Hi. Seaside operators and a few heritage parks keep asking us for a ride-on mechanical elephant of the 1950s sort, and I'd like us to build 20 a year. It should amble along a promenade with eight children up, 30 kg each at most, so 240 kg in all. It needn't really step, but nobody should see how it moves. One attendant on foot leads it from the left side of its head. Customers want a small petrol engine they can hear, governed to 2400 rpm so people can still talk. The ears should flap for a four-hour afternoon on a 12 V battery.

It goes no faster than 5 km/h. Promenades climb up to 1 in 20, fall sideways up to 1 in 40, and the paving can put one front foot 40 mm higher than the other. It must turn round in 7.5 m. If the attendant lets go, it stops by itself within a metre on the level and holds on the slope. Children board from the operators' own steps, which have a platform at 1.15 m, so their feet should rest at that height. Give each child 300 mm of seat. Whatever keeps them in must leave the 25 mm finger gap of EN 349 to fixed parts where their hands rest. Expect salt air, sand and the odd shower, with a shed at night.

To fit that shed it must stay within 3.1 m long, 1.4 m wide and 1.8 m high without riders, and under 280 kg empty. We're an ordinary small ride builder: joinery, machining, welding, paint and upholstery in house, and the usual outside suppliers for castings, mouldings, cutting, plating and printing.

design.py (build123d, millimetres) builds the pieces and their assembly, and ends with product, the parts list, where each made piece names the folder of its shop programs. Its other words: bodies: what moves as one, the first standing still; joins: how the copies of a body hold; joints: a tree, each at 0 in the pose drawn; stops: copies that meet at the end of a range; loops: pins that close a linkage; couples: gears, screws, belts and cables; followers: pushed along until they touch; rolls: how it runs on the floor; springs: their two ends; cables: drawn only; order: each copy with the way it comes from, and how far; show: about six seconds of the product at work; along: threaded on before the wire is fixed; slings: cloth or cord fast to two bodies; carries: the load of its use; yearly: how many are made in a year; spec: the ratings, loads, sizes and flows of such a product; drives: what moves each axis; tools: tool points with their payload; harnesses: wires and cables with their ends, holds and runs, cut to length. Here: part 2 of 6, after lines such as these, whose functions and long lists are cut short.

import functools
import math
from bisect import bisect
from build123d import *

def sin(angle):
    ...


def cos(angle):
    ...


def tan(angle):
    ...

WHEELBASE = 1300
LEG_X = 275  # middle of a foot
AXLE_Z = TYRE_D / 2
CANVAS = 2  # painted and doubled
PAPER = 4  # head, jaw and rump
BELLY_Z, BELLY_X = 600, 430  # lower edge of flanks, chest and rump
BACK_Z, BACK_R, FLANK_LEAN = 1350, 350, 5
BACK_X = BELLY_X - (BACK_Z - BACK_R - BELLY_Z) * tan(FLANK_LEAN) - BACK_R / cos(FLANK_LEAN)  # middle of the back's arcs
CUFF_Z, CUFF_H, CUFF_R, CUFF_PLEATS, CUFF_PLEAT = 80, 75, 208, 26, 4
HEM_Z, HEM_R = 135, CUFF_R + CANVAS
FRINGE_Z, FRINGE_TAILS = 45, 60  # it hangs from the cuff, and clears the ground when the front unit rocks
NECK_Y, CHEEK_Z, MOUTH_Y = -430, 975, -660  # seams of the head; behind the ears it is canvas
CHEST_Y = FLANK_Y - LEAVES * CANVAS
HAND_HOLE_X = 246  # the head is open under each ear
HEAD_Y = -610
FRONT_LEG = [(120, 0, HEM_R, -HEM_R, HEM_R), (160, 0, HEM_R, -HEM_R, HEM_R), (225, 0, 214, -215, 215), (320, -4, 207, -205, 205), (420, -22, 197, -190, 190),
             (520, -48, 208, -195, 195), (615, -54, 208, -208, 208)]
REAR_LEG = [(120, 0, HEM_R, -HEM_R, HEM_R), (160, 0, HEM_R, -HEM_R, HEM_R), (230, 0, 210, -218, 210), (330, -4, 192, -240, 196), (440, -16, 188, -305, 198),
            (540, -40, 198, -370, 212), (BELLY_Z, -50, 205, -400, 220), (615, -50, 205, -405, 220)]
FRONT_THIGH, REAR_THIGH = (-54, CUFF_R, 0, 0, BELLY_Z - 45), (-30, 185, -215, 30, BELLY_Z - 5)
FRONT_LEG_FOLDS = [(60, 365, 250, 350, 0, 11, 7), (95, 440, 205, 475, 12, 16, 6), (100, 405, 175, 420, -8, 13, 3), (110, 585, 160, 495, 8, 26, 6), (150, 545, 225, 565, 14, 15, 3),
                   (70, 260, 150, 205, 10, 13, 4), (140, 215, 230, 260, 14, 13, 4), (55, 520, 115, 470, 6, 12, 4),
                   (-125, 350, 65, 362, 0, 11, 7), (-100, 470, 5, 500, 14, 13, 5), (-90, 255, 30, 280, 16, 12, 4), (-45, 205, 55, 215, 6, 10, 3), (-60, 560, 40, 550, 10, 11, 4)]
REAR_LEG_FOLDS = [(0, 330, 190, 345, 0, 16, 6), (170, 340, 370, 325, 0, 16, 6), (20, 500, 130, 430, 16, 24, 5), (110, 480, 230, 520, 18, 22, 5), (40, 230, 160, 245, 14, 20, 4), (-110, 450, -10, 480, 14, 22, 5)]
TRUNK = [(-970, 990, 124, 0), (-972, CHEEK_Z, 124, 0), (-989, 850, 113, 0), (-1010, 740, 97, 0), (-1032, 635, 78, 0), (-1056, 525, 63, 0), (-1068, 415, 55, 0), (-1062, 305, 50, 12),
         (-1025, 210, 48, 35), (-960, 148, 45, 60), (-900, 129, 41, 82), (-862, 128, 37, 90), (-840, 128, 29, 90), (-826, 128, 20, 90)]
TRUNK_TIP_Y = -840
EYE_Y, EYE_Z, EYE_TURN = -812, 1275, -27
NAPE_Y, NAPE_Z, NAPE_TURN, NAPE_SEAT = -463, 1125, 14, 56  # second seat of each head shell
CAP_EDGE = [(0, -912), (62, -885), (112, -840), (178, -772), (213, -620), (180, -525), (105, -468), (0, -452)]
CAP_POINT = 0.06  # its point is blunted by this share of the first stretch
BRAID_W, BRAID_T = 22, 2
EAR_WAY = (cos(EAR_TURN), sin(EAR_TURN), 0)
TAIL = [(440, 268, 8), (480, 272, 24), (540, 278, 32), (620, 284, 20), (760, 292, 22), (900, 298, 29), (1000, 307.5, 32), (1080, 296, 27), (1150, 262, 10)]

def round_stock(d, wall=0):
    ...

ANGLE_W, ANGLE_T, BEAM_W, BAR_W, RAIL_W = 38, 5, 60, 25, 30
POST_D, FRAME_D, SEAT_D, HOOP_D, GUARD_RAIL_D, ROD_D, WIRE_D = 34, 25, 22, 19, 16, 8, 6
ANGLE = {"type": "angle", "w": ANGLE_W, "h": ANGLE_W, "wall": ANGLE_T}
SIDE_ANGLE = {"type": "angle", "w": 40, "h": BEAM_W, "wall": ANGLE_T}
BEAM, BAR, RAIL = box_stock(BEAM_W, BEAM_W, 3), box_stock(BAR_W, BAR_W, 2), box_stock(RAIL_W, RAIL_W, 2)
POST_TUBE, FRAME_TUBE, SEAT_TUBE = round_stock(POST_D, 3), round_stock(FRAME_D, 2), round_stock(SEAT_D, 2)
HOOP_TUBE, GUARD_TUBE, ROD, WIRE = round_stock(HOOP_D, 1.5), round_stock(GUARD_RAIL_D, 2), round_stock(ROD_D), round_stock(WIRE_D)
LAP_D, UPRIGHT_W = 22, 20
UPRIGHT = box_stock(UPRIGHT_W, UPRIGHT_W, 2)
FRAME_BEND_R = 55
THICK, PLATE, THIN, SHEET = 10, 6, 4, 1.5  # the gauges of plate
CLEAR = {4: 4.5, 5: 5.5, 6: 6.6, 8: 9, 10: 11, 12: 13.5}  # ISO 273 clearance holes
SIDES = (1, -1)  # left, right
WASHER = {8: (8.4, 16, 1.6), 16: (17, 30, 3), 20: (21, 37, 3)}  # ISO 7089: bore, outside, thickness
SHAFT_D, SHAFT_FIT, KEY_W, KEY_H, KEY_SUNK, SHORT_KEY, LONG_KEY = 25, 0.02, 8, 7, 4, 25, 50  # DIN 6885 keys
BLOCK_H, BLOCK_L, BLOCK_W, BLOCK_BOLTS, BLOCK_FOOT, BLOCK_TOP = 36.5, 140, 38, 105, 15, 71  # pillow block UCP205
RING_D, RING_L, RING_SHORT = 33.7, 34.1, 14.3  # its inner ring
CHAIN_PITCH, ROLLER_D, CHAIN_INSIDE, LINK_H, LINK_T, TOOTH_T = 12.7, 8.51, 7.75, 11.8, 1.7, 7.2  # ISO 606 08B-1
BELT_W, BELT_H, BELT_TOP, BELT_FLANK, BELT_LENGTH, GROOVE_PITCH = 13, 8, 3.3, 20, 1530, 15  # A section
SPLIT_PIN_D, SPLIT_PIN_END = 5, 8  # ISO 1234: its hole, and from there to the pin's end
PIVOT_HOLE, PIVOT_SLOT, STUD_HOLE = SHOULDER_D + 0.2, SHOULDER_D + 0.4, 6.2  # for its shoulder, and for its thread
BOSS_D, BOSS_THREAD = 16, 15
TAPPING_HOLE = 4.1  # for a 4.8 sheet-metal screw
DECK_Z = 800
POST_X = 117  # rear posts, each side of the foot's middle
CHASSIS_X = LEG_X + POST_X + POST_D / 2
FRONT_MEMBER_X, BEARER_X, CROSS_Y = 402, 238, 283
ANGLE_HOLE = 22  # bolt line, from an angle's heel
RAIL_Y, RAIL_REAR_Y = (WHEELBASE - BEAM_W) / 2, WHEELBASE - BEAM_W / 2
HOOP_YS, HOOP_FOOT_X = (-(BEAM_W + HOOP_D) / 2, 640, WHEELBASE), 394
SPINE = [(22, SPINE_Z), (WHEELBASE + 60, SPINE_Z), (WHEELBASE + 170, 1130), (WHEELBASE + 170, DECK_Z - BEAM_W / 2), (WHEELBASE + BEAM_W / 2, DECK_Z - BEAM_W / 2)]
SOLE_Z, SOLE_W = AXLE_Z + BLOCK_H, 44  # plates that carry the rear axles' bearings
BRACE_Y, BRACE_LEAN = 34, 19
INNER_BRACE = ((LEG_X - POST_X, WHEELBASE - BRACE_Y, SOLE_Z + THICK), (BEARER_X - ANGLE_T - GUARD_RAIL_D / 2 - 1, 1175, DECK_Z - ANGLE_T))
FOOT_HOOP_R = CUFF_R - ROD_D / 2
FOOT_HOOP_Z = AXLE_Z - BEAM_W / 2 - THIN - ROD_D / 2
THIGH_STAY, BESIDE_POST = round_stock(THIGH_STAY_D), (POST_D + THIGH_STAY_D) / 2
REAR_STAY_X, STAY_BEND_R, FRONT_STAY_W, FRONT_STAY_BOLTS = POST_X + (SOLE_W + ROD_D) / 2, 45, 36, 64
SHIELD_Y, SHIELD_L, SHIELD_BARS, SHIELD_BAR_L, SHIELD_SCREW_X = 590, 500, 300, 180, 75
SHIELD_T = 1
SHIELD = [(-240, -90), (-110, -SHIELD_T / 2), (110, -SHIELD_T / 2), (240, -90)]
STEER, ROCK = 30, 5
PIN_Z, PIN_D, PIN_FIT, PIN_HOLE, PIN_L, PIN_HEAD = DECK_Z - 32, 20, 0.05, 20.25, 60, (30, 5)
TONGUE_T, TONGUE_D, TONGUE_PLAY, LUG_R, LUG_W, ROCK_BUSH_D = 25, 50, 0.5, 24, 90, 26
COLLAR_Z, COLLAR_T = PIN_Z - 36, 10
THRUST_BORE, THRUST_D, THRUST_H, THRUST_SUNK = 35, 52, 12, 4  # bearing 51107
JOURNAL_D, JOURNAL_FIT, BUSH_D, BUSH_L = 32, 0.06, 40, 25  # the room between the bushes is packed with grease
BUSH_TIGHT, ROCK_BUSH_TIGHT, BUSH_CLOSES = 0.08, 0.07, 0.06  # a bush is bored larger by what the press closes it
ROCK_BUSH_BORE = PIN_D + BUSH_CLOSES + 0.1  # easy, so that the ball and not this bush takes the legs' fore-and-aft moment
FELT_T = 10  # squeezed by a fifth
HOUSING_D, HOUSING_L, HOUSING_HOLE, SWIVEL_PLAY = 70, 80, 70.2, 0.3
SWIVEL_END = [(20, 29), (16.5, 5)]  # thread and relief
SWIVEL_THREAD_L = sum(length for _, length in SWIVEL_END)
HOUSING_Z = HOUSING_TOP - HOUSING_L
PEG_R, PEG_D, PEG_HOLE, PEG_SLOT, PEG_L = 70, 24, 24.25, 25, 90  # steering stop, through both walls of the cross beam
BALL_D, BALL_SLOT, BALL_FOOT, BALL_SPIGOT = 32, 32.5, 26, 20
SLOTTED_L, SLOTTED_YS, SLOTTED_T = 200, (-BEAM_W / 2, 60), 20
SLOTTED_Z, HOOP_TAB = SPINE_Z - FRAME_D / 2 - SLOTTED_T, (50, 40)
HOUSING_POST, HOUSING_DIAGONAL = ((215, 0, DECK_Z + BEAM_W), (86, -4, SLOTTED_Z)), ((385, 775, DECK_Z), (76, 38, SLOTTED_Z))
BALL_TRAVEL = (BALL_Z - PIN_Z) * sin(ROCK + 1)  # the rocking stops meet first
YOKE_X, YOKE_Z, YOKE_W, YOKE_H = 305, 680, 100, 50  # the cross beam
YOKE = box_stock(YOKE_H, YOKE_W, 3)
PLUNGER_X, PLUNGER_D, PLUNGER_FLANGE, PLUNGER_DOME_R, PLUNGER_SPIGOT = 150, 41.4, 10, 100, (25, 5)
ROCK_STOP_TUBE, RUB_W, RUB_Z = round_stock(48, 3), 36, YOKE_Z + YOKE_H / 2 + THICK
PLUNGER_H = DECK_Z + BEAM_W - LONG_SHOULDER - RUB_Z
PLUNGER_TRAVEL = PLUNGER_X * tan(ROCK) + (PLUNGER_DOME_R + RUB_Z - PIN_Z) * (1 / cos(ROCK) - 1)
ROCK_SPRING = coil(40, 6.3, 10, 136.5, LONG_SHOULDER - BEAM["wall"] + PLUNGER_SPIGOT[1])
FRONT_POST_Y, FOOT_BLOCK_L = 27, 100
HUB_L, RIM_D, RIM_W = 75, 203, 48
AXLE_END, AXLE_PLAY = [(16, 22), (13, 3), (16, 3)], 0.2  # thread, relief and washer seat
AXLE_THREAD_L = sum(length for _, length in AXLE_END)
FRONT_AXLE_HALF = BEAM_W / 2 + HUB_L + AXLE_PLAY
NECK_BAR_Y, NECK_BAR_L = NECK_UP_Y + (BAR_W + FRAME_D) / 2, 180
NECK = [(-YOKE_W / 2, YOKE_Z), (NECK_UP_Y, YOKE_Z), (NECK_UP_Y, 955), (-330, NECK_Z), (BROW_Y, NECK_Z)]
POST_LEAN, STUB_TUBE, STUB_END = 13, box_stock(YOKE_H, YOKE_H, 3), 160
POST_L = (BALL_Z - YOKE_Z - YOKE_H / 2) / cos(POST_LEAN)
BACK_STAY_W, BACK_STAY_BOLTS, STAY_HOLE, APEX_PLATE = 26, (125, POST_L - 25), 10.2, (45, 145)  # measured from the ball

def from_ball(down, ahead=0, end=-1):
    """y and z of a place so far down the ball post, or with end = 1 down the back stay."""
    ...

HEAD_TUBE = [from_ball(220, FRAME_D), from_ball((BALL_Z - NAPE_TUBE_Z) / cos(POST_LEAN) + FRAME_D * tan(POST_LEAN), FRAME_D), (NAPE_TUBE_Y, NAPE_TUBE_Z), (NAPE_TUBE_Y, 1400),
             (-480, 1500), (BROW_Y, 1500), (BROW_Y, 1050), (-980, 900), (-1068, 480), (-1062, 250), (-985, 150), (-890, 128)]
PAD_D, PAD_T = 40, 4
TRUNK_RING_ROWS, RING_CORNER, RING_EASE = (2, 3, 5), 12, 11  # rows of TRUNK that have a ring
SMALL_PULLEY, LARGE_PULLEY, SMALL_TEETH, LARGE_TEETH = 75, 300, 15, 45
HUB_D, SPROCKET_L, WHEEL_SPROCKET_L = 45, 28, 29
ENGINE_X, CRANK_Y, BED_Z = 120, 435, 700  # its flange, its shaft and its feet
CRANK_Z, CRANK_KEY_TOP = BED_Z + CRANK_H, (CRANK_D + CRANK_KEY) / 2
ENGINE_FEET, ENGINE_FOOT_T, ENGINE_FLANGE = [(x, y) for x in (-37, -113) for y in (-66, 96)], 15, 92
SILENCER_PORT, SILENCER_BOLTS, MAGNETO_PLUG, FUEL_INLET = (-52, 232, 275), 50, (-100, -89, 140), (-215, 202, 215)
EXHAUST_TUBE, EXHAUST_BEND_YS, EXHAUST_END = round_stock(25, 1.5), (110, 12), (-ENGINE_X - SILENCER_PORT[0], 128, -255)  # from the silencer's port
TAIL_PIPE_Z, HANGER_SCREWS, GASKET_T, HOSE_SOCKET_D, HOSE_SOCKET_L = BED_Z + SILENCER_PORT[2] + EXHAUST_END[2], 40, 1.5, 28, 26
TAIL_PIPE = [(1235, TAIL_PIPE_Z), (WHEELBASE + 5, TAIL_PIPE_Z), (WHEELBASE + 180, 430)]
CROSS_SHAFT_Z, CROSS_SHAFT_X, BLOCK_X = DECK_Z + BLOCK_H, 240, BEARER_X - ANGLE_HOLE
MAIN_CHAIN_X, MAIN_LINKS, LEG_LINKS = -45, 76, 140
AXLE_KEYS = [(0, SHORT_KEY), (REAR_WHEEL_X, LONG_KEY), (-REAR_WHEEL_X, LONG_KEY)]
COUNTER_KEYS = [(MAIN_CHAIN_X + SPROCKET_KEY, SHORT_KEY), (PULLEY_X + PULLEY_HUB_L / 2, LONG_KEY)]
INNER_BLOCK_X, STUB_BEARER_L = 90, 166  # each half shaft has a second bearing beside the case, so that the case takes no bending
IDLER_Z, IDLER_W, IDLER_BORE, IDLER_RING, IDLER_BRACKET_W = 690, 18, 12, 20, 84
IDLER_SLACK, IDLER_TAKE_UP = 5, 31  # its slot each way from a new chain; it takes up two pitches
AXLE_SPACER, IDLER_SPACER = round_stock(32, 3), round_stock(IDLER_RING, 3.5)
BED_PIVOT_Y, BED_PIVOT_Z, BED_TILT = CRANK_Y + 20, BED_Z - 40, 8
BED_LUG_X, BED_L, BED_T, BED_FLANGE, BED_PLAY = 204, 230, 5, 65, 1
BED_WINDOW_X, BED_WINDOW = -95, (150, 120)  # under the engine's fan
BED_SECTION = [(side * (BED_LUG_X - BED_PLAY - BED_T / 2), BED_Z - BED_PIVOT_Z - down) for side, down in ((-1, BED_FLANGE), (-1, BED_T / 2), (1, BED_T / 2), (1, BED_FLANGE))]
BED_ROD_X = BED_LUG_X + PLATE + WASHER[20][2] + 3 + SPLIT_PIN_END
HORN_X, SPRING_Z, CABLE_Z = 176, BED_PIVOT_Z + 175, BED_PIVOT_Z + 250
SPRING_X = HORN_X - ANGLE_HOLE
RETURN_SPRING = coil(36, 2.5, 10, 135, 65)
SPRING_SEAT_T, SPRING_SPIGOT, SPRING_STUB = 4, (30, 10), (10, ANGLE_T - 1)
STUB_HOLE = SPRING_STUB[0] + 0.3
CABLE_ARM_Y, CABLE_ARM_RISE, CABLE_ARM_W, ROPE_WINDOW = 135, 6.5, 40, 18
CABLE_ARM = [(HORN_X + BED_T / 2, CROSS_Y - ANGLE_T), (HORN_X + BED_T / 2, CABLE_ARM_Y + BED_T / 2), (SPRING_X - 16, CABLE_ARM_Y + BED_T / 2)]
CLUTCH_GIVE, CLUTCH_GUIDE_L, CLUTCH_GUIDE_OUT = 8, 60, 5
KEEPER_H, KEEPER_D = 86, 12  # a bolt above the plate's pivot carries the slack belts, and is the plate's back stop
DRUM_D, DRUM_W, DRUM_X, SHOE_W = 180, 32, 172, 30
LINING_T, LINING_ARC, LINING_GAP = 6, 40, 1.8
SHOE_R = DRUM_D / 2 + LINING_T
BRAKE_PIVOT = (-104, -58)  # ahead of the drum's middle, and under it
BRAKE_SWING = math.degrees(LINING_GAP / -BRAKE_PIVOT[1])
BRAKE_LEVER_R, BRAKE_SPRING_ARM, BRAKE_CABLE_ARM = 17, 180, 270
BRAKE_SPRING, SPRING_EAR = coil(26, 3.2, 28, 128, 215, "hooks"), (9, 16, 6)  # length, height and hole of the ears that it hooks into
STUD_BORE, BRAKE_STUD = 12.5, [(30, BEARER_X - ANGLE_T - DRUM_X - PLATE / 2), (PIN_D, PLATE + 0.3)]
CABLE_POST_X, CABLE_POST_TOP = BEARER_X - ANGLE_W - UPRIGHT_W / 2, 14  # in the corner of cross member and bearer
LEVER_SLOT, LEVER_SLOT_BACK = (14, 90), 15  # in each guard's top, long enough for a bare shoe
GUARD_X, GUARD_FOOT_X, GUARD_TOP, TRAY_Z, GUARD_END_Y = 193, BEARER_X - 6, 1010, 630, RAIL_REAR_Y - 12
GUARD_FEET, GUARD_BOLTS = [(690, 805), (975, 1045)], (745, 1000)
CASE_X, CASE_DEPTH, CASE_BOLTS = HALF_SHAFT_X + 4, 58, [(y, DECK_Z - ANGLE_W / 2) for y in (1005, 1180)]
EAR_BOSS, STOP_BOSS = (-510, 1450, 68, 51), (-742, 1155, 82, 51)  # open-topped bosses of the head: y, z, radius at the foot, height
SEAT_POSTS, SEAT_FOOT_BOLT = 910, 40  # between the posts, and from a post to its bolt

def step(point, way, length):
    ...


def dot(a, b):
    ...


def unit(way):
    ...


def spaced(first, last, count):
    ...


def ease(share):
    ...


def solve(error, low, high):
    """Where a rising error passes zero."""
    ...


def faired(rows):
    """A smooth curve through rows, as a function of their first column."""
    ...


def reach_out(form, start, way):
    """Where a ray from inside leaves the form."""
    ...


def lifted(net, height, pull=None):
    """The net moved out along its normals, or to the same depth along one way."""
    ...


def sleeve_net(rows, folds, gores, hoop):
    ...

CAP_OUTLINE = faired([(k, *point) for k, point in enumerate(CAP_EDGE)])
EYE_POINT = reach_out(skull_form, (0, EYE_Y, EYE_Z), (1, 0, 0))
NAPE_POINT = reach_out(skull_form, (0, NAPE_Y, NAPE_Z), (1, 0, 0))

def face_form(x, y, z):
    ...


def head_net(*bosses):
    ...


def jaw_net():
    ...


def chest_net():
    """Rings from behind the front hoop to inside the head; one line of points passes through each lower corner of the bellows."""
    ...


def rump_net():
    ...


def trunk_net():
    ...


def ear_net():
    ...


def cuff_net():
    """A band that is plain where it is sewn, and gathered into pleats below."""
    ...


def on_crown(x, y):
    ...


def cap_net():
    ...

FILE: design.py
def braid_net():
    """A strip inside the cap's edge, from its point right round to its point."""
    middle, half = (0, HEAD_Y - 60, 1340), []
    for k in spaced(CAP_POINT, len(CAP_EDGE) - 1, 40):
        edge = on_crown(*CAP_OUTLINE(k))
        out = step(edge, middle, -1)
        inward = unit(step((0, 0, 1), unit(out), -unit(out)[2]))
        width = BRAID_W * (1 + 0.5 * ease(2 - k))  # the mitre at the point is wider
        half.append([reach_out(face_form, middle, unit(step(out, inward, 1 + share * width))) for share in (1, 0.97, 0.5, 0)])
    return half + [[(-x, y, z) for x, y, z in row] for row in half[-2::-1]]


def tail_net():
    section = faired(TAIL)
    return [[(section(z)[1] * sin(a), WHEELBASE + section(z)[0] - section(z)[1] * cos(a), z) for a in spaced(0, 360, 15)] for z in spaced(TAIL[0][0], TAIL[-1][0], 40)]


def is_sleeve(net):
    return math.dist(net[0][0], net[0][-1]) < 1e-6


def sections(net, spans=12):
    """Each row as a smooth chain of splines."""
    last = len(net[0]) - 1

    def slope(row, k):
        before, after = max(k - 1, 0), min(k + 1, last)
        return (Vector(row[after]) - Vector(row[before])) / (after - before)

    return [[Edge.make_spline(row[k:k + spans + 1], [slope(row, k), slope(row, k + spans)], parameters=list(range(spans + 1)), scale=False) for k in range(0, last, spans)] for row in net]


def lofted(curves):
    return [Face.make_surface_from_curves(a, b) for row, after in zip(curves, curves[1:]) for a, b in zip(row, after)]


def between(under, over):
    """The smooth solid between two nets."""
    inner, outer = sections(under), sections(over)
    faces = lofted(inner + outer[::-1] + inner[:1])
    for end in (0, -1):
        faces += lofted([[Edge.make_line(a[end], b[end])] for a, b in zip(under, over)])
    return Solid(Shell(faces))


def hemmed(net, low, high, rows):
    """The part of a sleeve's net that lies in a box."""
    lines = []
    for line in zip(*net):
        curve = faired([(k, *point) for k, point in enumerate(line)])
        outside = lambda k: max(max(a - v, v - b) for v, a, b in zip(curve(k), low, high))
        middle = min(range(len(line)), key=outside)
        lines.append([tuple(curve(k)) for k in spaced(solve(lambda k: -outside(k), 0, middle), solve(outside, middle, len(line) - 1), rows)])
    return list(zip(*lines))


def panels(net):
    """Creased cloth as small flat panels"""
    corners = []
    for row, after in zip(net, net[1:]):
        for a, b, c, d in zip(row, row[1:], after[1:], after):
            corners += [(a, b, c), (a, c, d)]
    return [Face(Wire.make_polygon(three)) for three in corners]


def hems(net):
    if is_sleeve(net):
        return [net[0], net[-1]]
    return [[*net[0], *(row[-1] for row in net[1:-1]), *net[-1][::-1], *(row[0] for row in net[-2::-1])]]


def draped(under, over):
    """The cloth between two nets."""
    return Solid(Shell(panels(under) + panels(over) + [face for edge in zip(hems(under), hems(over)) for face in panels(edge)]))


def box_between(low, high):
    return Solid.make_box(*step(high, low, -1), Plane(low))


# ---------------------------------------------------------------- skin pieces
FAR = 2000
HEAD_BOX = (0, -FAR, CHEEK_Z), (HAND_HOLE_X, NECK_Y, FAR)
SHELLS = {
    "head": (lambda: head_net(EAR_BOSS), *HEAD_BOX),
    "head with stop": (lambda: head_net(EAR_BOSS, STOP_BOSS), *HEAD_BOX),
    "jaw": (jaw_net, (-FAR, MOUTH_Y, 0), (FAR, NECK_Y, CHEEK_Z)),
    "rump": (rump_net, (-FAR, WHEELBASE, BELLY_Z), (FAR, FAR, FAR)),
}
# Each canvas sleeve: the same, and its rows.
SLEEVES = {
    "chest": (chest_net, (-FAR, NECK_Y, BELLY_Z), (FAR, CHEST_Y, FAR), 36),
    "trunk": (trunk_net, (-FAR, -FAR, 0), (FAR, TRUNK_TIP_Y, CHEEK_Z), 88),
    "tail": (tail_net, (-FAR, 0, TAIL[0][0] + 10), (FAR, FAR, TAIL[-1][0] - 10), 22),
    "cuff": (cuff_net, (-FAR, -FAR, CUFF_Z), (FAR, FAR, CUFF_Z + CUFF_H), 4),
    "front leg": (lambda: sleeve_net(FRONT_LEG, FRONT_LEG_FOLDS, 48, FRONT_THIGH), (-FAR, -FAR, HEM_Z), (FAR, FAR, BELLY_Z), 46),
    "rear leg": (lambda: sleeve_net(REAR_LEG, REAR_LEG_FOLDS, 56, REAR_THIGH), (-FAR, -FAR, HEM_Z), (FAR, FAR, BELLY_Z), 30),
}


@functools.cache
def shell(name):
    make_net, low, high = SHELLS[name]
    net = make_net()
    return (between(net, lifted(net, PAPER)) & box_between(low, high)).solids().sort_by(SortBy.VOLUME)[-1]


def half_net(net, way):
    """The half of a sleeve's net that lies that way of its two seams."""
    middle = len(net[0]) // 2
    first = 0 if dot(net[0][middle // 2], way) > 0 else middle
    on_seam = lambda point: step(point, way, -dot(point, way))
    return [[on_seam(row[first]), *row[first + 1:first + middle], on_seam(row[first + middle])] for row in net]


@functools.cache
def sleeve_nets(name):
    make_net, *trim = SLEEVES[name]
    net = make_net()
    under, over = hemmed(net, *trim), hemmed(lifted(net, CANVAS), *trim)
    return under, [over[0], *lifted(under, CANVAS)[1:-1], over[-1]]


def sleeve(name):
    return draped(*sleeve_nets(name))


def half_sleeve(name, way):
    """One of two panels that are laid on the frame and sewn together there. Their turned-in edges are left off"""
    return draped(*[half_net(net, way) for net in sleeve_nets(name)])


def flap(net, thickness, pull=None):
    return draped(net, lifted(net, thickness, pull))


@functools.cache
def ear():
    return flap(ear_net(), CANVAS, EAR_WAY)


def skin(solid, side=1):
    with BuildPart() as cover:
        add(solid if side > 0 else solid.mirror(Plane.YZ), clean=False)
    return cover.part


def make_head_shell_left():
    return skin(shell("head with stop"))


def make_head_shell_right():
    return skin(shell("head"), -1)


def make_jaw_shell():
    return skin(shell("jaw"))


def make_rump_shell():
    return skin(shell("rump"))


def make_chest_cover_left():
    return skin(half_sleeve("chest", X))


def make_chest_cover_right():
    return skin(half_sleeve("chest", -X))


def make_trunk_cover_left():
    return skin(half_sleeve("trunk", X))


def make_trunk_cover_right():
    return skin(half_sleeve("trunk", -X))


def make_tail():
    return skin(sleeve("tail"))


def make_cuff():
    return skin(sleeve("cuff"))


def make_fringe():
    """It is sewn to the cuff's plain band, under the hoop, and hangs inside the pleats."""
    inset = CUFF_R - 2 * CUFF_PLEAT
    outside = [(inset, FRINGE_Z), (inset, CUFF_Z + CUFF_H / 3), (CUFF_R, CUFF_Z + 2 * CUFF_H / 3), (CUFF_R, FOOT_HOOP_Z - ROD_D / 2)]
    with BuildPart() as fringe:
        with BuildSketch(Plane.XZ):
            Polygon(*outside, *[(r - CANVAS, z) for r, z in outside[::-1]], align=None)
        revolve(axis=Axis.Z)
        with PolarLocations(inset, FRINGE_TAILS):
            Box(4 * CANVAS, 1, CUFF_Z, align=UP, mode=Mode.SUBTRACT)  # slits between the tails
    return fringe.part


def make_front_sleeve_fore():
    return skin(half_sleeve("front leg", -Y))


def make_front_sleeve_aft():
    return skin(half_sleeve("front leg", Y))


def make_rear_sleeve_left_fore():
    return skin(half_sleeve("rear leg", -Y))


def make_rear_sleeve_left_aft():
    return skin(half_sleeve("rear leg", Y))


def make_rear_sleeve_right_fore():
    return skin(half_sleeve("rear leg", -Y), -1)


def make_rear_sleeve_right_aft():
    return skin(half_sleeve("rear leg", Y), -1)


def make_ear_left():
    return skin(ear())


def make_ear_right():
    return skin(ear(), -1)


def make_head_cap():
    return skin(flap(lifted(cap_net(), PAPER), CANVAS, (0, 0, 1)))


def make_cap_braid():
    """Both edges are cut plumb."""
    net = lifted(braid_net(), PAPER + CANVAS)
    rows = zip(net, lifted(net, BRAID_T), lifted(net, BRAID_T, (0, 0, 1)))
    return skin(draped(net, [[step(under[0], (0, 0, 1), BRAID_T), *over[1:-1], plumb[-1]] for under, over, plumb in rows]))

# ---------------------------------------------------------------- stock shapes
UP = (Align.CENTER, Align.CENTER, Align.MIN)
DOWN = (Align.CENTER, Align.CENTER, Align.MAX)
X, Y, Z = Vector(1, 0, 0), Vector(0, 1, 0), Vector(0, 0, 1)


def profile(stock):
    with BuildSketch() as section:
        wall = stock.get("wall")
        if "d" in stock:
            Circle(stock["d"] / 2)
            if wall:
                Circle(stock["d"] / 2 - wall, mode=Mode.SUBTRACT)
        elif stock["type"] == "box":
            RectangleRounded(stock["w"], stock["h"], stock["r"])
            RectangleRounded(stock["w"] - 2 * wall, stock["h"] - 2 * wall, stock["r"] - wall, mode=Mode.SUBTRACT)
        else:
            Rectangle(stock["w"], wall, align=Align.MIN)
            Rectangle(wall, stock["h"], align=Align.MIN)
    return section.sketch


def sawn(stock, start, end, start_mitre=0, end_mitre=0):
    """A length along z. A mitre moves the cut by its tangent times x."""
    with BuildPart() as length:
        extrude(Pos(0, 0, start - BEAM_W) * profile(stock), end - start + 2 * BEAM_W)
        split(bisect_by=Plane((0, 0, start), z_dir=(-sin(start_mitre), 0, cos(start_mitre))))
        split(bisect_by=Plane((0, 0, end), z_dir=(sin(end_mitre), 0, -cos(end_mitre))))
    return length.part


def centre_line(corners, radius, plane=Plane.YZ):
    with BuildLine(plane) as path:
        FilletPolyline(*corners, radius=radius)
    return path.wire()


def bent(stock, path):
    with BuildPart() as tube:
        sweep(Plane(path @ 0, z_dir=path % 0) * profile(stock), path)
    return tube.part


def folded(corners, thickness, width, plane=Plane.XZ, radius=None):
    """A sheet folded along a middle line in the plane, as wide to both sides. The inside radius is its thickness, unless given."""
    with BuildPart() as sheet:
        path = centre_line(corners, (radius or thickness) + thickness / 2, plane)
        with BuildSketch(Plane(path @ 0, x_dir=plane.z_dir, z_dir=path % 0)):
            Rectangle(width, thickness)
        sweep(path=path)
    return sheet.part


def stepped(steps, start=0, bore=0, edge=1):
    """A turned piece along z, from diameters and lengths, with both ends chamfered."""
    with BuildPart() as piece:
        for d, length in steps:
            with Locations((0, 0, start)):
                Cylinder(d / 2, length, align=UP)
            start += length
        if bore:
            Hole(bore / 2, FAR)
        rims = piece.edges().filter_by(GeomType.CIRCLE).group_by(Axis.Z)
        chamfer(rims[0] + rims[-1], edge)
    return piece.part


def drill(d, depth, way, *places):
    """Holes in the part that is being built, from each place along the way."""
    with Locations(*[Plane(place, z_dir=way) for place in places]):
        Cylinder(d / 2, depth, align=UP, mode=Mode.SUBTRACT)


def keyways(*seats):
    """Key seats on the +x side of the shaft that is being built: the middle and length of each."""
    for z, length in seats:
        add(Pos(0, 0, z) * key(length), mode=Mode.SUBTRACT)


# ---------------------------------------------------------------- belt and chain runs
def pitch_radius(teeth):
    return CHAIN_PITCH / 2 / sin(180 / teeth)


def runs(wheels):
    """Heading, length and the wrap that follows, for a band round wheels (y, z, radius); one that bears from outside has a negative radius."""
    spans = []
    for (y0, z0, r0), (y1, z1, r1) in zip(wheels, wheels[1:] + wheels[:1]):
        apart = math.hypot(y1 - y0, z1 - z0)
        spans.append((math.degrees(math.atan2(z1 - z0, y1 - y0) - math.asin((r1 - r0) / apart)), math.sqrt(apart**2 - (r1 - r0) ** 2), math.copysign(1, r1)))
    return [(heading, length, (hand * (after[0] - heading)) % 360) for (heading, length, hand), after in zip(spans, spans[1:] + spans[:1])]


def chain_run(sprockets):
    """Length in pitches, the rollers' places, and the angle of a tooth gap on each sprocket (y, z, teeth)."""
    wheels, done, rollers, gaps = [(y, z, pitch_radius(teeth)) for y, z, teeth in sprockets], 0, [], []
    for k, (heading, length, wrap) in enumerate(runs(wheels)):
        (y0, z0, r0), (y1, z1, r1), teeth = wheels[k], wheels[(k + 1) % len(wheels)], sprockets[(k + 1) % len(wheels)][2]
        meets = done + length / CHAIN_PITCH
        for link in range(math.ceil(done), math.ceil(meets)):
            along = (link - done) * CHAIN_PITCH
            rollers.append((y0 + r0 * sin(heading) + along * cos(heading), z0 - r0 * cos(heading) + along * sin(heading)))
        done = meets + wrap * abs(teeth) / 360
        for link in range(math.ceil(meets), math.ceil(done - 0.01)):
            turned = heading + (link - meets) * 360 / teeth
            rollers.append((y1 + r1 * sin(turned), z1 - r1 * cos(turned)))
        gaps.append(math.degrees(math.atan2(rollers[-1][1] - z1, rollers[-1][0] - y1)))
    return done, rollers, [90 + (gap - 90) % (360 / abs(teeth)) for gap, (_, _, teeth) in zip(gaps[-1:] + gaps[:-1], sprockets)]


def belt_wheels(counter_y):
    return [(CRANK_Y, CRANK_Z, SMALL_PULLEY / 2), (counter_y, CROSS_SHAFT_Z, LARGE_PULLEY / 2)]


def belt_length(wheels):
    return sum(length + math.radians(wrap) * wheel[2] for (_, length, wrap), wheel in zip(runs(wheels), wheels[::-1]))


def main_chain(diff_y):
    return chain_run([(COUNTER_Y, CROSS_SHAFT_Z, SMALL_TEETH), (diff_y, CROSS_SHAFT_Z, LARGE_TEETH)])


def leg_chain(idler_y):
    return chain_run([(DIFF_Y, CROSS_SHAFT_Z, SMALL_TEETH), (idler_y, IDLER_Z, SMALL_TEETH), (WHEELBASE, AXLE_Z, LARGE_TEETH)])


COUNTER_Y = solve(lambda y: belt_length(belt_wheels(y)) - BELT_LENGTH, CRANK_Y + LARGE_PULLEY, WHEELBASE)
DIFF_Y = solve(lambda y: main_chain(y)[0] - MAIN_LINKS, COUNTER_Y + BLOCK_L, WHEELBASE)
IDLER_Y = solve(lambda y: LEG_LINKS - leg_chain(y)[0], COUNTER_Y, DIFF_Y)
(COUNTER_TURN, CROWN_TURN), (HALF_SHAFT_TURN, IDLER_TURN, AXLE_TURN) = main_chain(DIFF_Y)[2], leg_chain(IDLER_Y)[2]
BRAKE_Y, BRAKE_Z = DIFF_Y + BRAKE_PIVOT[0], CROSS_SHAFT_Z + BRAKE_PIVOT[1]
BRAKE_SPRING_YS = [BRAKE_Y + BRAKE_LEVER_R + along for along in (0, BRAKE_SPRING["fitted_length"])]
BRAKE_CABLE_Z = BRAKE_Z + BRAKE_CABLE_ARM


# ---------------------------------------------------------------- chassis
def make_side_rail():
    with BuildPart() as rail:
        add(sawn(SIDE_ANGLE, -WHEELBASE / 2, WHEELBASE / 2))
        drill(CLEAR[10], ANGLE_T, Y, *[(ANGLE_HOLE, 0, end * (SEAT_POSTS / 2 - SEAT_FOOT_BOLT)) for end in SIDES])
    return rail.part


def make_front_member():
    with BuildPart() as beam:
        add(sawn(BEAM, -FRONT_MEMBER_X, FRONT_MEMBER_X))
        drill(ROCK_SPRING["outer"] + 2, BEAM["wall"], Y, *[(0, -BEAM_W / 2, side * PLUNGER_X) for side in SIDES])
        drill(PIVOT_SLOT, BEAM["wall"], -Y, *[(0, BEAM_W / 2, side * PLUNGER_X) for side in SIDES])
    return beam.part


def make_rear_beam():
    with BuildPart() as beam:
        add(sawn(BEAM, -CHASSIS_X, CHASSIS_X))
        drill(5, BEAM["wall"], X, *[(-BEAM_W / 2, 0, side * HANGER_SCREWS / 2) for side in SIDES])
    return beam.part


def make_cross_member():
    return sawn(ANGLE, ANGLE_T - CHASSIS_X, CHASSIS_X - ANGLE_T)


BLOCK_BOLT_YS = [y + end * BLOCK_BOLTS / 2 for y in (COUNTER_Y, DIFF_Y) for end in (-1, 1)]


def bearer(side):
    with BuildPart() as angle:
        add(sawn(ANGLE, *sorted(-side * y for y in (CROSS_Y, RAIL_REAR_Y))))
        drill(CLEAR[10], ANGLE_T, Y, *[(ANGLE_HOLE, 0, -side * y) for y in BLOCK_BOLT_YS])
        drill(CLEAR[6], ANGLE_T, Y, *[(ANGLE_HOLE, 0, -side * y) for y in GUARD_BOLTS])
        drill(STUD_BORE, ANGLE_T, X, (0, DECK_Z - BRAKE_Z, -side * BRAKE_Y))
    return angle.part


def make_bearer_left():
    return bearer(1)


def make_bearer_right():
    return bearer(-1)


def stub_bearer(side):
    """It stands out from the rear beam, under a pillow block beside the differential."""
    with BuildPart() as angle:
        add(sawn(ANGLE, *sorted(-side * y for y in (RAIL_REAR_Y - STUB_BEARER_L, RAIL_REAR_Y))))
        drill(CLEAR[10], ANGLE_T, Y, *[(ANGLE_HOLE, 0, -side * y) for y in BLOCK_BOLT_YS[2:]])
    return angle.part


def make_stub_bearer_left():
    return stub_bearer(1)


def make_stub_bearer_right():
    return stub_bearer(-1)


def lug(height, width, radius, hole, thickness):
    """A tapered lug round a hole at the origin, with its foot at y = height."""
    lean = math.degrees(math.atan2(width / 2, height) - math.asin(radius / math.hypot(width / 2, height)))
    cheek = (radius * cos(lean), -radius * sin(lean))
    with BuildPart() as plate:
        with BuildSketch():
            with BuildLine():
                Polyline(cheek, (width / 2, height), (-width / 2, height), (-cheek[0], cheek[1]))
                ThreePointArc((-cheek[0], cheek[1]), (0, -radius), cheek)
            make_face()
            Circle(hole / 2, mode=Mode.SUBTRACT)
        extrude(amount=thickness)
    return plate.part


def make_rocking_lug():
    return lug(DECK_Z - PIN_Z, LUG_W, LUG_R, PIN_D, THICK)


def make_rocking_stop():
    """It guides the plunger, whose flange meets its rim."""
    return sawn(ROCK_STOP_TUBE, RUB_Z + PLUNGER_FLANGE + PLUNGER_TRAVEL - DECK_Z, 0)


def make_plunger():
    """Its greased dome stands on z = 0."""
    flange, seat = ROCK_STOP_TUBE["d"] / 2, PLUNGER_H - PLUNGER_SPIGOT[1]
    rim = (flange, PLUNGER_DOME_R - math.sqrt(PLUNGER_DOME_R**2 - flange**2))
    with BuildPart() as plunger:
        with BuildSketch(Plane.XZ):
            with BuildLine():
                RadiusArc((0, 0), rim, -PLUNGER_DOME_R)
                Polyline(rim, (flange, PLUNGER_FLANGE), (PLUNGER_D / 2, PLUNGER_FLANGE), (PLUNGER_D / 2, seat - 1), (PLUNGER_D / 2 - 1, seat), (PLUNGER_SPIGOT[0] / 2, seat),
                         (PLUNGER_SPIGOT[0] / 2, PLUNGER_H - 1), (PLUNGER_SPIGOT[0] / 2 - 1, PLUNGER_H), (0, PLUNGER_H), (0, 0))
            make_face()
        revolve(axis=Axis.Z)
        drill(6, BOSS_THREAD, -Z, (0, 0, PLUNGER_H))
    return plunger.part


def make_rub_plate():
    """It lies under the plunger from lock to lock."""
    with BuildPart() as plate:
        with BuildSketch():
            SlotArc(Edge.make_circle(PLUNGER_X, start_angle=-STEER, end_angle=STEER), RUB_W)
        extrude(amount=THICK)
    return plate.part


def strut(foot, head, stock=HOOP_TUBE):
    """A tube between two level faces."""
    lean = Z.get_angle(Vector(head) - foot)
    return sawn(stock, 0, math.dist(foot, head), lean, lean)


def make_housing_post():
    return strut(*HOUSING_POST)


def make_housing_diagonal():
    return strut(*HOUSING_DIAGONAL)


def make_hoop_tab():
    """It stands on the slotted housing and holds the front hoop's crown."""
    return board(*HOOP_TAB, THIN)


def make_engine_lug():
    with BuildPart() as plate:
        add(lug(DECK_Z - ANGLE_T - BED_PIVOT_Z, LUG_W, LUG_R, PIN_HOLE, PLATE))
        drill(CLEAR[KEEPER_D], PLATE, Z, (0, KEEPER_H, 0))
    return plate.part


def make_idler_bracket():
    """The idler's place with a new chain is the origin; x runs to the rear."""
    top, middle = DECK_Z - ANGLE_T - IDLER_Z, (IDLER_SLACK - IDLER_TAKE_UP) / 2
    with BuildPart() as bracket:
        with BuildSketch():
            with Locations((middle, top)):
                RectangleRounded(IDLER_BRACKET_W, top + LUG_R, 8, align=(Align.CENTER, Align.MAX))
            with Locations((middle, 0)):
                SlotCenterToCenter(IDLER_SLACK + IDLER_TAKE_UP, CLEAR[12], mode=Mode.SUBTRACT)
            with Locations((BRAKE_Y - IDLER_Y, BRAKE_Z - IDLER_Z)):
                Circle(CLEAR[12] / 2, mode=Mode.SUBTRACT)
        extrude(amount=PLATE)
    return bracket.part


def make_rear_post():
    return sawn(POST_TUBE, 0, DECK_Z - BEAM_W - SOLE_Z - THICK)


def make_sole_plate():
    with BuildPart() as plate:
        with BuildSketch():
            RectangleRounded(SOLE_W, BLOCK_L, 6)
            with GridLocations(0, BLOCK_BOLTS, 1, 2):
                Circle(5, mode=Mode.SUBTRACT)  # M10
        extrude(amount=THICK)
    return plate.part


def make_leg_brace():
    return sawn(HOOP_TUBE, 0, (DECK_Z - ANGLE_T - SOLE_Z - THICK) / cos(BRACE_LEAN), BRACE_LEAN, BRACE_LEAN)


def make_inner_leg_brace():
    return strut(*INNER_BRACE, GUARD_TUBE)


def foot_hoop_line():
    with BuildLine() as path:
        CenterArc((0, 0), FOOT_HOOP_R, 0, 359.7)  # butt welded
    return path.wire()


def make_foot_hoop():
    return bent(ROD, foot_hoop_line())


def rear_stay_line():
    out, rise = math.sqrt(FOOT_HOOP_R**2 - REAR_STAY_X**2) - 1, SOLE_Z + THICK / 2 - FOOT_HOOP_Z - ROD_D / 2
    return centre_line([(-out, 0), (-out, rise), (out, rise), (out, 0)], STAY_BEND_R)


def make_rear_stay():
    return bent(ROD, rear_stay_line())


def thigh_hoop_line():
    _, radius, front, rear, _ = REAR_THIGH
    radius -= ROD_D / 2
    with BuildLine() as path:
        run = Line((radius, (front + rear) / 2 + 1), (radius, rear))  # butt welded
        turn = JernArc(run @ 1, Y, radius, 180)
        run = Line(turn @ 1, (-radius, front))
        turn = JernArc(run @ 1, -Y, radius, 180)
        Line(turn @ 1, (radius, (front + rear) / 2))
    return path.wire()


def make_thigh_hoop():
    return bent(ROD, thigh_hoop_line())


def make_front_thigh_stay():
    half = math.sqrt(FOOT_HOOP_R**2 - (FRONT_THIGH[0] + BESIDE_POST) ** 2) + 1
    return sawn(THIGH_STAY, -half, half)


def make_rear_thigh_stay():
    half = REAR_THIGH[1] - ROD_D / 2 + 1
    return sawn(THIGH_STAY, -half, half)


def make_thigh_stub():
    """From the leg brace out to the hoop."""
    return sawn(THIGH_STAY, POST_X + HOOP_D / 2, REAR_THIGH[0] + REAR_THIGH[1] - ROD_D / 2 + 1)

def barrel_corner(inset):
    """Where flank and back would meet, so far inside the blocks' faces."""
    radius = BACK_R - inset
    return BACK_X + radius * tan(45 - FLANK_LEAN / 2), BACK_Z - inset


def body_hoop_line():
    x, z = barrel_corner(HOOP_D / 2)
    kink, reach = z - (HOOP_FOOT_X - x) / tan(FLANK_LEAN), BACK_R - HOOP_D / 2
    return centre_line([(-HOOP_FOOT_X, DECK_Z), (-HOOP_FOOT_X, kink), (-x, z), (x, z), (HOOP_FOOT_X, kink), (HOOP_FOOT_X, DECK_Z)], reach, Plane.XZ)


def make_body_hoop():
    return bent(HOOP_TUBE, body_hoop_line())


def make_spine():
    return bent(FRAME_TUBE, centre_line(SPINE, FRAME_BEND_R))


def make_shield_bar():
    with BuildPart() as bar:
        add(sawn(BAR, -SHIELD_BAR_L / 2, SHIELD_BAR_L / 2))
        drill(TAPPING_HOLE, BAR["wall"], -X, *[(BAR_W / 2, 0, side * SHIELD_SCREW_X) for side in SIDES])
    return bar.part


def make_slotted_housing():
    with BuildPart() as housing:
        with BuildSketch():
            with Locations((0, sum(SLOTTED_YS) / 2)):
                Rectangle(SLOTTED_L, SLOTTED_YS[1] - SLOTTED_YS[0])
            SlotCenterToCenter(2 * BALL_TRAVEL, BALL_SLOT, mode=Mode.SUBTRACT)
        extrude(amount=-SLOTTED_T)
        chamfer(housing.faces().sort_by(Axis.Z)[0].inner_wires()[0].edges(), 1)
    return housing.part


def make_heat_shield():
    with BuildPart() as shield:
        add(folded(SHIELD, SHIELD_T, SHIELD_L))
        drill(CLEAR[5], SHIELD_T, -Z, *[(side * SHIELD_SCREW_X, end * SHIELD_BARS / 2, 0) for side in SIDES for end in SIDES])
    return shield.part


# ---------------------------------------------------------------- swivel
def make_swivel_pin():
    """The underside of its collar lies on z = 0."""
    shank, seat = COLLAR_Z - HOUSING_Z + SWIVEL_PLAY, THRUST_H / 2
    with BuildPart() as pin:
        add(stepped([*SWIVEL_END, (JOURNAL_D - JOURNAL_FIT, shank - seat), (THRUST_BORE - SHAFT_FIT, seat), (HOUSING_D, COLLAR_T), (TONGUE_D, TONGUE_D)],
                    -shank - SWIVEL_THREAD_L, edge=2))
        with Locations(*[(0, side * TONGUE_T, COLLAR_T) for side in SIDES]):
            Box(HOUSING_D, TONGUE_T, TONGUE_D, align=UP, mode=Mode.SUBTRACT)
        drill(ROCK_BUSH_D, TONGUE_T, Y, (0, -TONGUE_T / 2, PIN_Z - COLLAR_Z))
    return pin.part


def make_rocking_bush():
    return stepped([(ROCK_BUSH_D + ROCK_BUSH_TIGHT, TONGUE_T)], bore=ROCK_BUSH_BORE, edge=0.5)


def make_rocking_pin():
    with BuildPart() as pin:
        add(stepped([PIN_HEAD, (PIN_D - PIN_FIT, PIN_L)], -PIN_HEAD[1], edge=1.5))
        drill(SPLIT_PIN_D, PIN_D, X, (-PIN_D / 2, 0, PIN_L - SPLIT_PIN_END))
    return pin.part


def make_lock_sector():
    """The ends of its slot are the steering stops."""
    half = STEER - math.degrees((PEG_SLOT - PEG_D) / 2 / PEG_R)
    with BuildPart() as sector:
        with BuildSketch() as outline:
            Circle(PEG_R + PEG_SLOT + 4)
            Polygon((0, 0), *[(4 * PEG_R * cos(a), 4 * PEG_R * sin(a)) for a in (-STEER - 22, STEER + 22)], align=None, mode=Mode.INTERSECT)
            Circle(HOUSING_D / 2, mode=Mode.SUBTRACT)
            fillet(outline.vertices().filter_by(lambda corner: abs(corner.Y) > PEG_R), 12)
            SlotArc(Edge.make_circle(PEG_R, start_angle=-half, end_angle=half), PEG_SLOT, mode=Mode.SUBTRACT)
        extrude(amount=PLATE)
    return sector.part


def make_stop_peg():
    return sawn(round_stock(PEG_D), 0, PEG_L)


def make_swivel_housing():
    with BuildPart() as housing:
        Cylinder(HOUSING_D / 2, HOUSING_L, align=DOWN)
        CounterBoreHole(BUSH_D / 2, THRUST_D / 2 + 0.1, THRUST_SUNK)
        rims = housing.edges().filter_by(GeomType.CIRCLE).group_by(Axis.Z)
        chamfer(rims[0] + rims[2] + rims[1].sort_by(SortBy.RADIUS)[:1], 0.8)
    return housing.part


def make_swivel_bush():
    return stepped([(BUSH_D + BUSH_TIGHT, BUSH_L)], bore=JOURNAL_D + BUSH_CLOSES, edge=0.8)


def ring(bore, outside, thickness):
    with BuildPart() as washer:
        with BuildSketch():
            Circle(outside / 2)
            Circle(bore / 2, mode=Mode.SUBTRACT)
        extrude(amount=thickness)
    return washer.part


def make_felt_ring():
    return ring(THRUST_D + 1, HOUSING_D, FELT_T)


def make_swivel_washer():
    return ring(WASHER[20][0], THRUST_D, PLATE)


def make_ball_end():
    with BuildPart() as ball:
        add(stepped([(FRAME_D - 2 * FRAME_TUBE["wall"] - 0.3, BALL_SPIGOT), (FRAME_D, BALL_FOOT)], -BALL_FOOT - BALL_SPIGOT))
        Sphere(BALL_D / 2)
    return ball.part


# ---------------------------------------------------------------- front legs and head frame
def make_cross_beam():
    with BuildPart() as beam:
        add(sawn(YOKE, -YOKE_X, YOKE_X))
        drill(HOUSING_HOLE, YOKE_H, X, (-YOKE_H / 2, 0, 0))
        drill(PEG_HOLE, YOKE_H, X, (-YOKE_H / 2, 0, PEG_R))
    return beam.part


def make_front_post():
    return sawn(POST_TUBE, 0, YOKE_Z - YOKE_H / 2 - AXLE_Z - BEAM_W / 2)


def make_foot_block():
    with BuildPart() as block:
        add(sawn(BEAM, -FOOT_BLOCK_L / 2, FOOT_BLOCK_L / 2))
        drill(SHAFT_D, BEAM_W, X, (-BEAM_W / 2, 0, 0))
        drill(CLEAR[6], BEAM["wall"], -Y, *[(0, BEAM_W / 2, end * FRONT_STAY_BOLTS / 2) for end in SIDES])
    return block.part


def make_front_axle():
    return stepped([*AXLE_END, (SHAFT_D - PIN_FIT, 2 * FRONT_AXLE_HALF), *AXLE_END[::-1]], -FRONT_AXLE_HALF - AXLE_THREAD_L, edge=1.5)


def make_front_stay():
    with BuildPart() as stay:
        with BuildSketch():
            SlotOverall(2 * FOOT_HOOP_R + 6, FRONT_STAY_W, rotation=90)
            with GridLocations(0, FRONT_STAY_BOLTS, 1, 2):
                Circle(CLEAR[6] / 2, mode=Mode.SUBTRACT)
        extrude(amount=THIN)
    return stay.part


def make_neck_tube():
    return bent(FRAME_TUBE, centre_line(NECK, FRAME_BEND_R))


def make_neck_bar():
    return sawn(BAR, -NECK_BAR_L / 2, NECK_BAR_L / 2)


def make_ball_post():
    return sawn(FRAME_TUBE, -POST_L, -BALL_FOOT, POST_LEAN)


def make_beam_stub():
    return sawn(STUB_TUBE, YOKE_W / 2, STUB_END)


def make_apex_plate():
    """Its front edge is welded along the ball post."""
    eye = Vector(from_ball(BACK_STAY_BOLTS[0], end=1))
    top, foot = [Vector(from_ball(down, -FRAME_D / 2)) for down in APEX_PLATE]
    with BuildPart() as plate:
        with BuildSketch() as outline:
            Polygon(top, foot, eye + (20, -20), eye + (12, 18), top + (12, 0), align=None)
            fillet(outline.vertices().sort_by(Axis.X)[-3:], 6)
            with Locations(eye):
                Circle(STAY_HOLE / 2, mode=Mode.SUBTRACT)
        extrude(amount=PLATE)
    return plate.part


def make_stay_lug():
    return lug((POST_L - BACK_STAY_BOLTS[1]) * cos(POST_LEAN), 48, 18, STAY_HOLE, PLATE)


def make_back_stay():
    """It passes behind the front member, so it is bolted on once the front unit is in."""
    apart = BACK_STAY_BOLTS[1] - BACK_STAY_BOLTS[0]
    with BuildPart() as stay:
        with BuildSketch():
            SlotCenterToCenter(apart, BACK_STAY_W)
            with GridLocations(apart, 0, 2, 1):
                Circle(STAY_HOLE / 2, mode=Mode.SUBTRACT)
        extrude(amount=THICK)
    return stay.part


def make_head_tube():
    return bent(FRAME_TUBE, centre_line(HEAD_TUBE, FRAME_BEND_R))


def shell_bar(point, turn):
    """A bar across the head, mitred to the seats of the shells."""
    half = point[0] - PAD_T / cos(turn)
    return sawn(BAR, -half, half, turn, -turn)


def make_brow_bar():
    return shell_bar(EYE_POINT, EYE_TURN)


def make_nape_bar():
    return shell_bar(NAPE_POINT, NAPE_TURN)


def make_shell_pad():
    with BuildPart() as pad:
        with BuildSketch():
            RectangleRounded(PAD_D + 4, PAD_D - 4, 8)
            Circle(3, mode=Mode.SUBTRACT)  # vents the bar
        extrude(amount=PAD_T)
    return pad.part


def trunk_ring_line(row):
    """An open ring whose tail hooks round the trunk tube."""
    radius, hook = TRUNK[row][2] - RING_EASE, (FRAME_D + WIRE_D) / 2
    turn = math.degrees(math.acos(-(hook + RING_CORNER) / (radius - RING_CORNER)))
    with BuildLine() as path:
        JernArc((0, -hook), (-1, 0), hook, -90)
        tail = Line((-hook, 0), (-hook, (radius - RING_CORNER) * sin(turn)))
        corner = JernArc(tail @ 1, tail % 1, RING_CORNER, turn)
        JernArc(corner @ 1, corner % 1, radius, 360 - turn + math.degrees(math.acos((hook + 1) / radius)))
    return path.wire()


def make_upper_trunk_ring():
    return bent(WIRE, trunk_ring_line(TRUNK_RING_ROWS[0]))


def make_middle_trunk_ring():
    return bent(WIRE, trunk_ring_line(TRUNK_RING_ROWS[1]))


def make_lower_trunk_ring():
    return bent(WIRE, trunk_ring_line(TRUNK_RING_ROWS[2]))


# ---------------------------------------------------------------- drive
def make_rear_axle():
    half = POST_X + RING_L - RING_SHORT + 2
    with BuildPart() as axle:
        add(stepped([(SHAFT_D - SHAFT_FIT, 2 * half)], -half))
        keyways(*AXLE_KEYS)
    return axle.part


def make_axle_spacer():
    return sawn(AXLE_SPACER, 0, POST_X - RING_SHORT - WHEEL_SPROCKET_L / 2 - HUB_L - AXLE_PLAY)


def make_countershaft():
    with BuildPart() as shaft:
        add(stepped([(SHAFT_D - SHAFT_FIT, 2 * CROSS_SHAFT_X)], -CROSS_SHAFT_X))
        keyways(*COUNTER_KEYS)
    return shaft.part


def make_idler_spacer():
    return sawn(IDLER_SPACER, 0, LEG_X - IDLER_W / 2 - BEARER_X - PLATE)


def make_engine_plate():
    """Its pivot is the origin."""
    with BuildPart() as plate:
        add(folded(BED_SECTION, BED_T, BED_L))
        drill(PIN_HOLE, 2 * BED_LUG_X, X, (-BED_LUG_X, 0, 0))
        with BuildSketch():
            with Locations((BED_WINDOW_X, 0)):
                RectangleRounded(*BED_WINDOW, 30)
        extrude(amount=BED_Z - BED_PIVOT_Z, mode=Mode.SUBTRACT)
        drill(CLEAR[8], BED_T, -Z, *[(ENGINE_X + x, CRANK_Y + y - BED_PIVOT_Y, BED_Z - BED_PIVOT_Z) for x, y in ENGINE_FEET])
    return plate.part


def make_plate_pivot():
    with BuildPart() as rod:
        add(stepped([(PIN_D, 2 * BED_ROD_X)], -BED_ROD_X))
        drill(SPLIT_PIN_D, PIN_D, X, *[(-PIN_D / 2, 0, side * (BED_ROD_X - SPLIT_PIN_END)) for side in SIDES])
    return rod.part


def upright(height, face, way, cable_hole, rise=0):
    """The clutch rod's height is z = 0."""
    with BuildPart() as post:
        add(sawn(ANGLE, -height, ANGLE_HOLE + rise))
        drill(cable_hole, ANGLE_T, way, face * ANGLE_HOLE + Z * rise)
        drill(STUB_HOLE, ANGLE_T, way, face * ANGLE_HOLE + Z * (SPRING_Z - CABLE_Z))
    return post.part


def make_spring_post():
    return upright(CABLE_Z - DECK_Z + ANGLE_T, X, Y, ROPE_WINDOW, CABLE_ARM_RISE)


def make_cable_arm():
    with BuildPart() as arm:
        add(folded(CABLE_ARM, BED_T, CABLE_ARM_W, Plane.XY))
        drill(CLEAR[6], BED_T, Y, (SPRING_X, CABLE_ARM_Y, 0))
    return arm.part


def make_cable_post():
    """A brake cable's sheath ends on it, at z = 0."""
    with BuildPart() as post:
        add(sawn(UPRIGHT, DECK_Z - ANGLE_T - ANGLE_W - BRAKE_CABLE_Z, CABLE_POST_TOP))
        drill(CLEAR[6], UPRIGHT_W, Y, (0, -UPRIGHT_W / 2, 0))
    return post.part


def make_plate_horn():
    return upright(CABLE_Z - BED_Z, Y, X, BOSS_D)


def bored_boss(length, d=BOSS_D, bore=PIVOT_HOLE):
    """It runs on the shoulder of a screw."""
    with BuildPart() as boss:
        add(sawn(round_stock(d), 0, length))
        drill(bore, length, Z, (0, 0, 0))
    return boss.part


def make_clutch_guide():
    return bored_boss(CLUTCH_GUIDE_L)


def make_spring_seat():
    with BuildPart() as seat:
        add(stepped([SPRING_STUB, (RETURN_SPRING["outer"] + 2, SPRING_SEAT_T), SPRING_SPIGOT], -SPRING_STUB[1], edge=0.5))
        Hole(3, FAR)  # M6
    return seat.part


def make_back_stop():
    """The plate's pivot is the origin. Its horn meets the keeper bolt when the belts are slack."""
    foot, top = BED_Z - BED_PIVOT_Z, KEEPER_H + 12
    stop = [Vector(-KEEPER_D / 2, z).rotate(Axis.Z, BED_TILT) for z in (KEEPER_H - 14, top)]
    with BuildPart() as plate:
        with BuildSketch() as outline:
            Polygon((-46, foot), (0, foot), *stop, (-34, stop[1].Y), align=None)
            fillet(outline.vertices().group_by(Axis.Y)[-1], 4)
        extrude(amount=THIN)
    return plate.part


def pivot_boss(length, thread_depth, d=BOSS_D, thread_d=6):
    with BuildPart() as boss:
        add(sawn(round_stock(d), -length, 0))
        drill(thread_d, thread_depth, -Z, (0, 0, 0))
    return boss.part


def make_case_boss():
    return pivot_boss(CASE_X - BEARER_X, BOSS_THREAD + 5)


def make_brake_stud():
    with BuildPart() as stud:
        add(stepped(BRAKE_STUD, edge=0.5))
        Hole(STUD_BORE / 2, FAR)
    return stud.part


SHOE_MIDDLE = (-Vector(BRAKE_PIVOT)).rotate(Axis.Z, BRAKE_SWING)  # of its arc, from the lever's pivot


def spring_ear(place, thickness):
    """An ear on the sketch that is being built. The spring ends at the place, and its hook bears on the hole's rim."""
    length, height, hole = SPRING_EAR
    inside = BRAKE_SPRING["outer"] / 2 - BRAKE_SPRING["wire"]
    rim = BRAKE_SPRING["wire"] / 2 + inside - math.sqrt(inside**2 - thickness**2 / 4)
    add(place * RectangleRounded(2 * length, height, 5, mode=Mode.PRIVATE))
    add(place * Pos(rim - hole / 2, 0) * Circle(hole / 2, mode=Mode.PRIVATE), mode=Mode.SUBTRACT)


def make_brake_lever():
    """It stands on its pivot, the origin; the shoe is welded into the hollow of its rear edge."""
    with BuildPart() as lever:
        with BuildSketch() as outline:
            with Locations((0, BRAKE_CABLE_ARM / 2)):
                SlotCenterToCenter(BRAKE_CABLE_ARM, 2 * BRAKE_LEVER_R, rotation=90)
            Polygon((-BRAKE_LEVER_R, 0), (-BRAKE_LEVER_R, BRAKE_CABLE_ARM), (-BRAKE_LEVER_R - 10, SHOE_MIDDLE.Y), align=None)
            with Locations(SHOE_MIDDLE):
                Circle(SHOE_R + THIN, mode=Mode.SUBTRACT)
            spring_ear(Pos(BRAKE_LEVER_R, BRAKE_SPRING_ARM), PLATE)
            Circle(PIN_HOLE / 2, mode=Mode.SUBTRACT)
            with Locations((0, BRAKE_CABLE_ARM)):
                Circle(CLEAR[6] / 2, mode=Mode.SUBTRACT)
        extrude(outline.sketch, PLATE)
    return lever.part


def shoe_line(radius):
    with BuildLine() as path:
        CenterArc((0, 0), radius, 180 - LINING_ARC / 2, LINING_ARC)
    return path.wire()


def curved_strip(radius, thickness):
    with BuildPart() as strip:
        with BuildSketch(Plane.XZ.rotated((0, 0, 180 - LINING_ARC / 2))):
            with Locations((radius + thickness / 2, 0)):
                Rectangle(thickness, SHOE_W)
        revolve(axis=Axis.Z, revolution_arc=LINING_ARC)
    return strip.part


def make_brake_shoe():
    return curved_strip(SHOE_R, THIN)


def make_brake_post():
    """It stands on the rear beam; the spring's end is the origin."""
    foot, middle = DECK_Z - BRAKE_Z - BRAKE_SPRING_ARM, WHEELBASE - BRAKE_SPRING_YS[1]
    half = BEAM_W / 2 - BEAM["r"]
    with BuildPart() as post:
        with BuildSketch() as outline:
            Polygon((middle - half, foot), (middle + half, foot), (18, 16), (0, 16), (0, -20), align=None)
            fillet(outline.vertices().group_by(Axis.Y)[-1], 3)
            spring_ear(Rot(0, 0, 180), THIN)
        extrude(outline.sketch, THIN)
    return post.part


def port_flange(thickness):
    with BuildPart() as flange:
        with BuildSketch():
            SlotCenterToCenter(SILENCER_BOLTS - 14, 38)
            Circle(EXHAUST_TUBE["d"] / 2 - EXHAUST_TUBE["wall"], mode=Mode.SUBTRACT)
            with GridLocations(SILENCER_BOLTS, 0, 2, 1):
                Circle(CLEAR[6] / 2, mode=Mode.SUBTRACT)
        extrude(amount=thickness)
    return flange.part


def make_exhaust_flange():
    return port_flange(THIN)


def exhaust_line():
    x, y, z = EXHAUST_END
    drop = math.hypot(x, z)
    return centre_line([(GASKET_T + THIN, 0), *zip(EXHAUST_BEND_YS, (0, -drop)), (y, -drop)], FRAME_BEND_R)


def make_exhaust_pipe():
    return bent(EXHAUST_TUBE, exhaust_line())


def make_tail_pipe():
    return bent(EXHAUST_TUBE, centre_line(TAIL_PIPE, FRAME_BEND_R))


def make_pipe_hanger():
    screws = DECK_Z - BEAM_W / 2 - TAIL_PIPE_Z
    with BuildPart() as hanger:
        add(lug(screws + 12, HANGER_SCREWS + 22, LUG_R, EXHAUST_TUBE["d"] + 0.1, THIN))
        drill(CLEAR[5], THIN, Z, *[(side * HANGER_SCREWS / 2, screws, 0) for side in SIDES])
    return hanger.part


def guard(section, front_y, notches):
    """A folded guard with two feet a side and a slot for the brake lever; notches are the y, z and width of slots that open toward the bearers."""
    gaps = [0, *(y for foot in GUARD_FEET for y in foot), FAR]
    with BuildPart() as sheet:
        add(folded(section, SHEET, GUARD_END_Y - front_y, Plane.XZ.offset(-(front_y + GUARD_END_Y) / 2)))
        with BuildSketch(Plane.YZ):
            for start, end in zip(gaps[::2], gaps[1::2]):
                with Locations((start, DECK_Z + SHEET)):
                    Rectangle(end - start, 8 * SHEET, align=(Align.MIN, Align.CENTER))
            for y, z, width in notches:
                with Locations((y, (z + DECK_Z) / 2)):
                    SlotCenterToCenter(abs(z - DECK_Z), width, rotation=90)
        extrude(amount=BEARER_X, both=True, mode=Mode.SUBTRACT)
        with BuildSketch(Plane.XY.offset(GUARD_TOP)):
            with Locations(*[(side * DRUM_X, BRAKE_Y + LEVER_SLOT_BACK) for side in SIDES]):
                RectangleRounded(*LEVER_SLOT, 3)
        extrude(amount=SHEET, both=True, mode=Mode.SUBTRACT)
        drill(CLEAR[6], 2 * SHEET, Z, *[(side * BLOCK_X, y, DECK_Z) for side in SIDES for y in GUARD_BOLTS])
    return sheet.part


SHAFT_NOTCHES = [(y, CROSS_SHAFT_Z, SHAFT_D + 8) for y in (COUNTER_Y, DIFF_Y)]
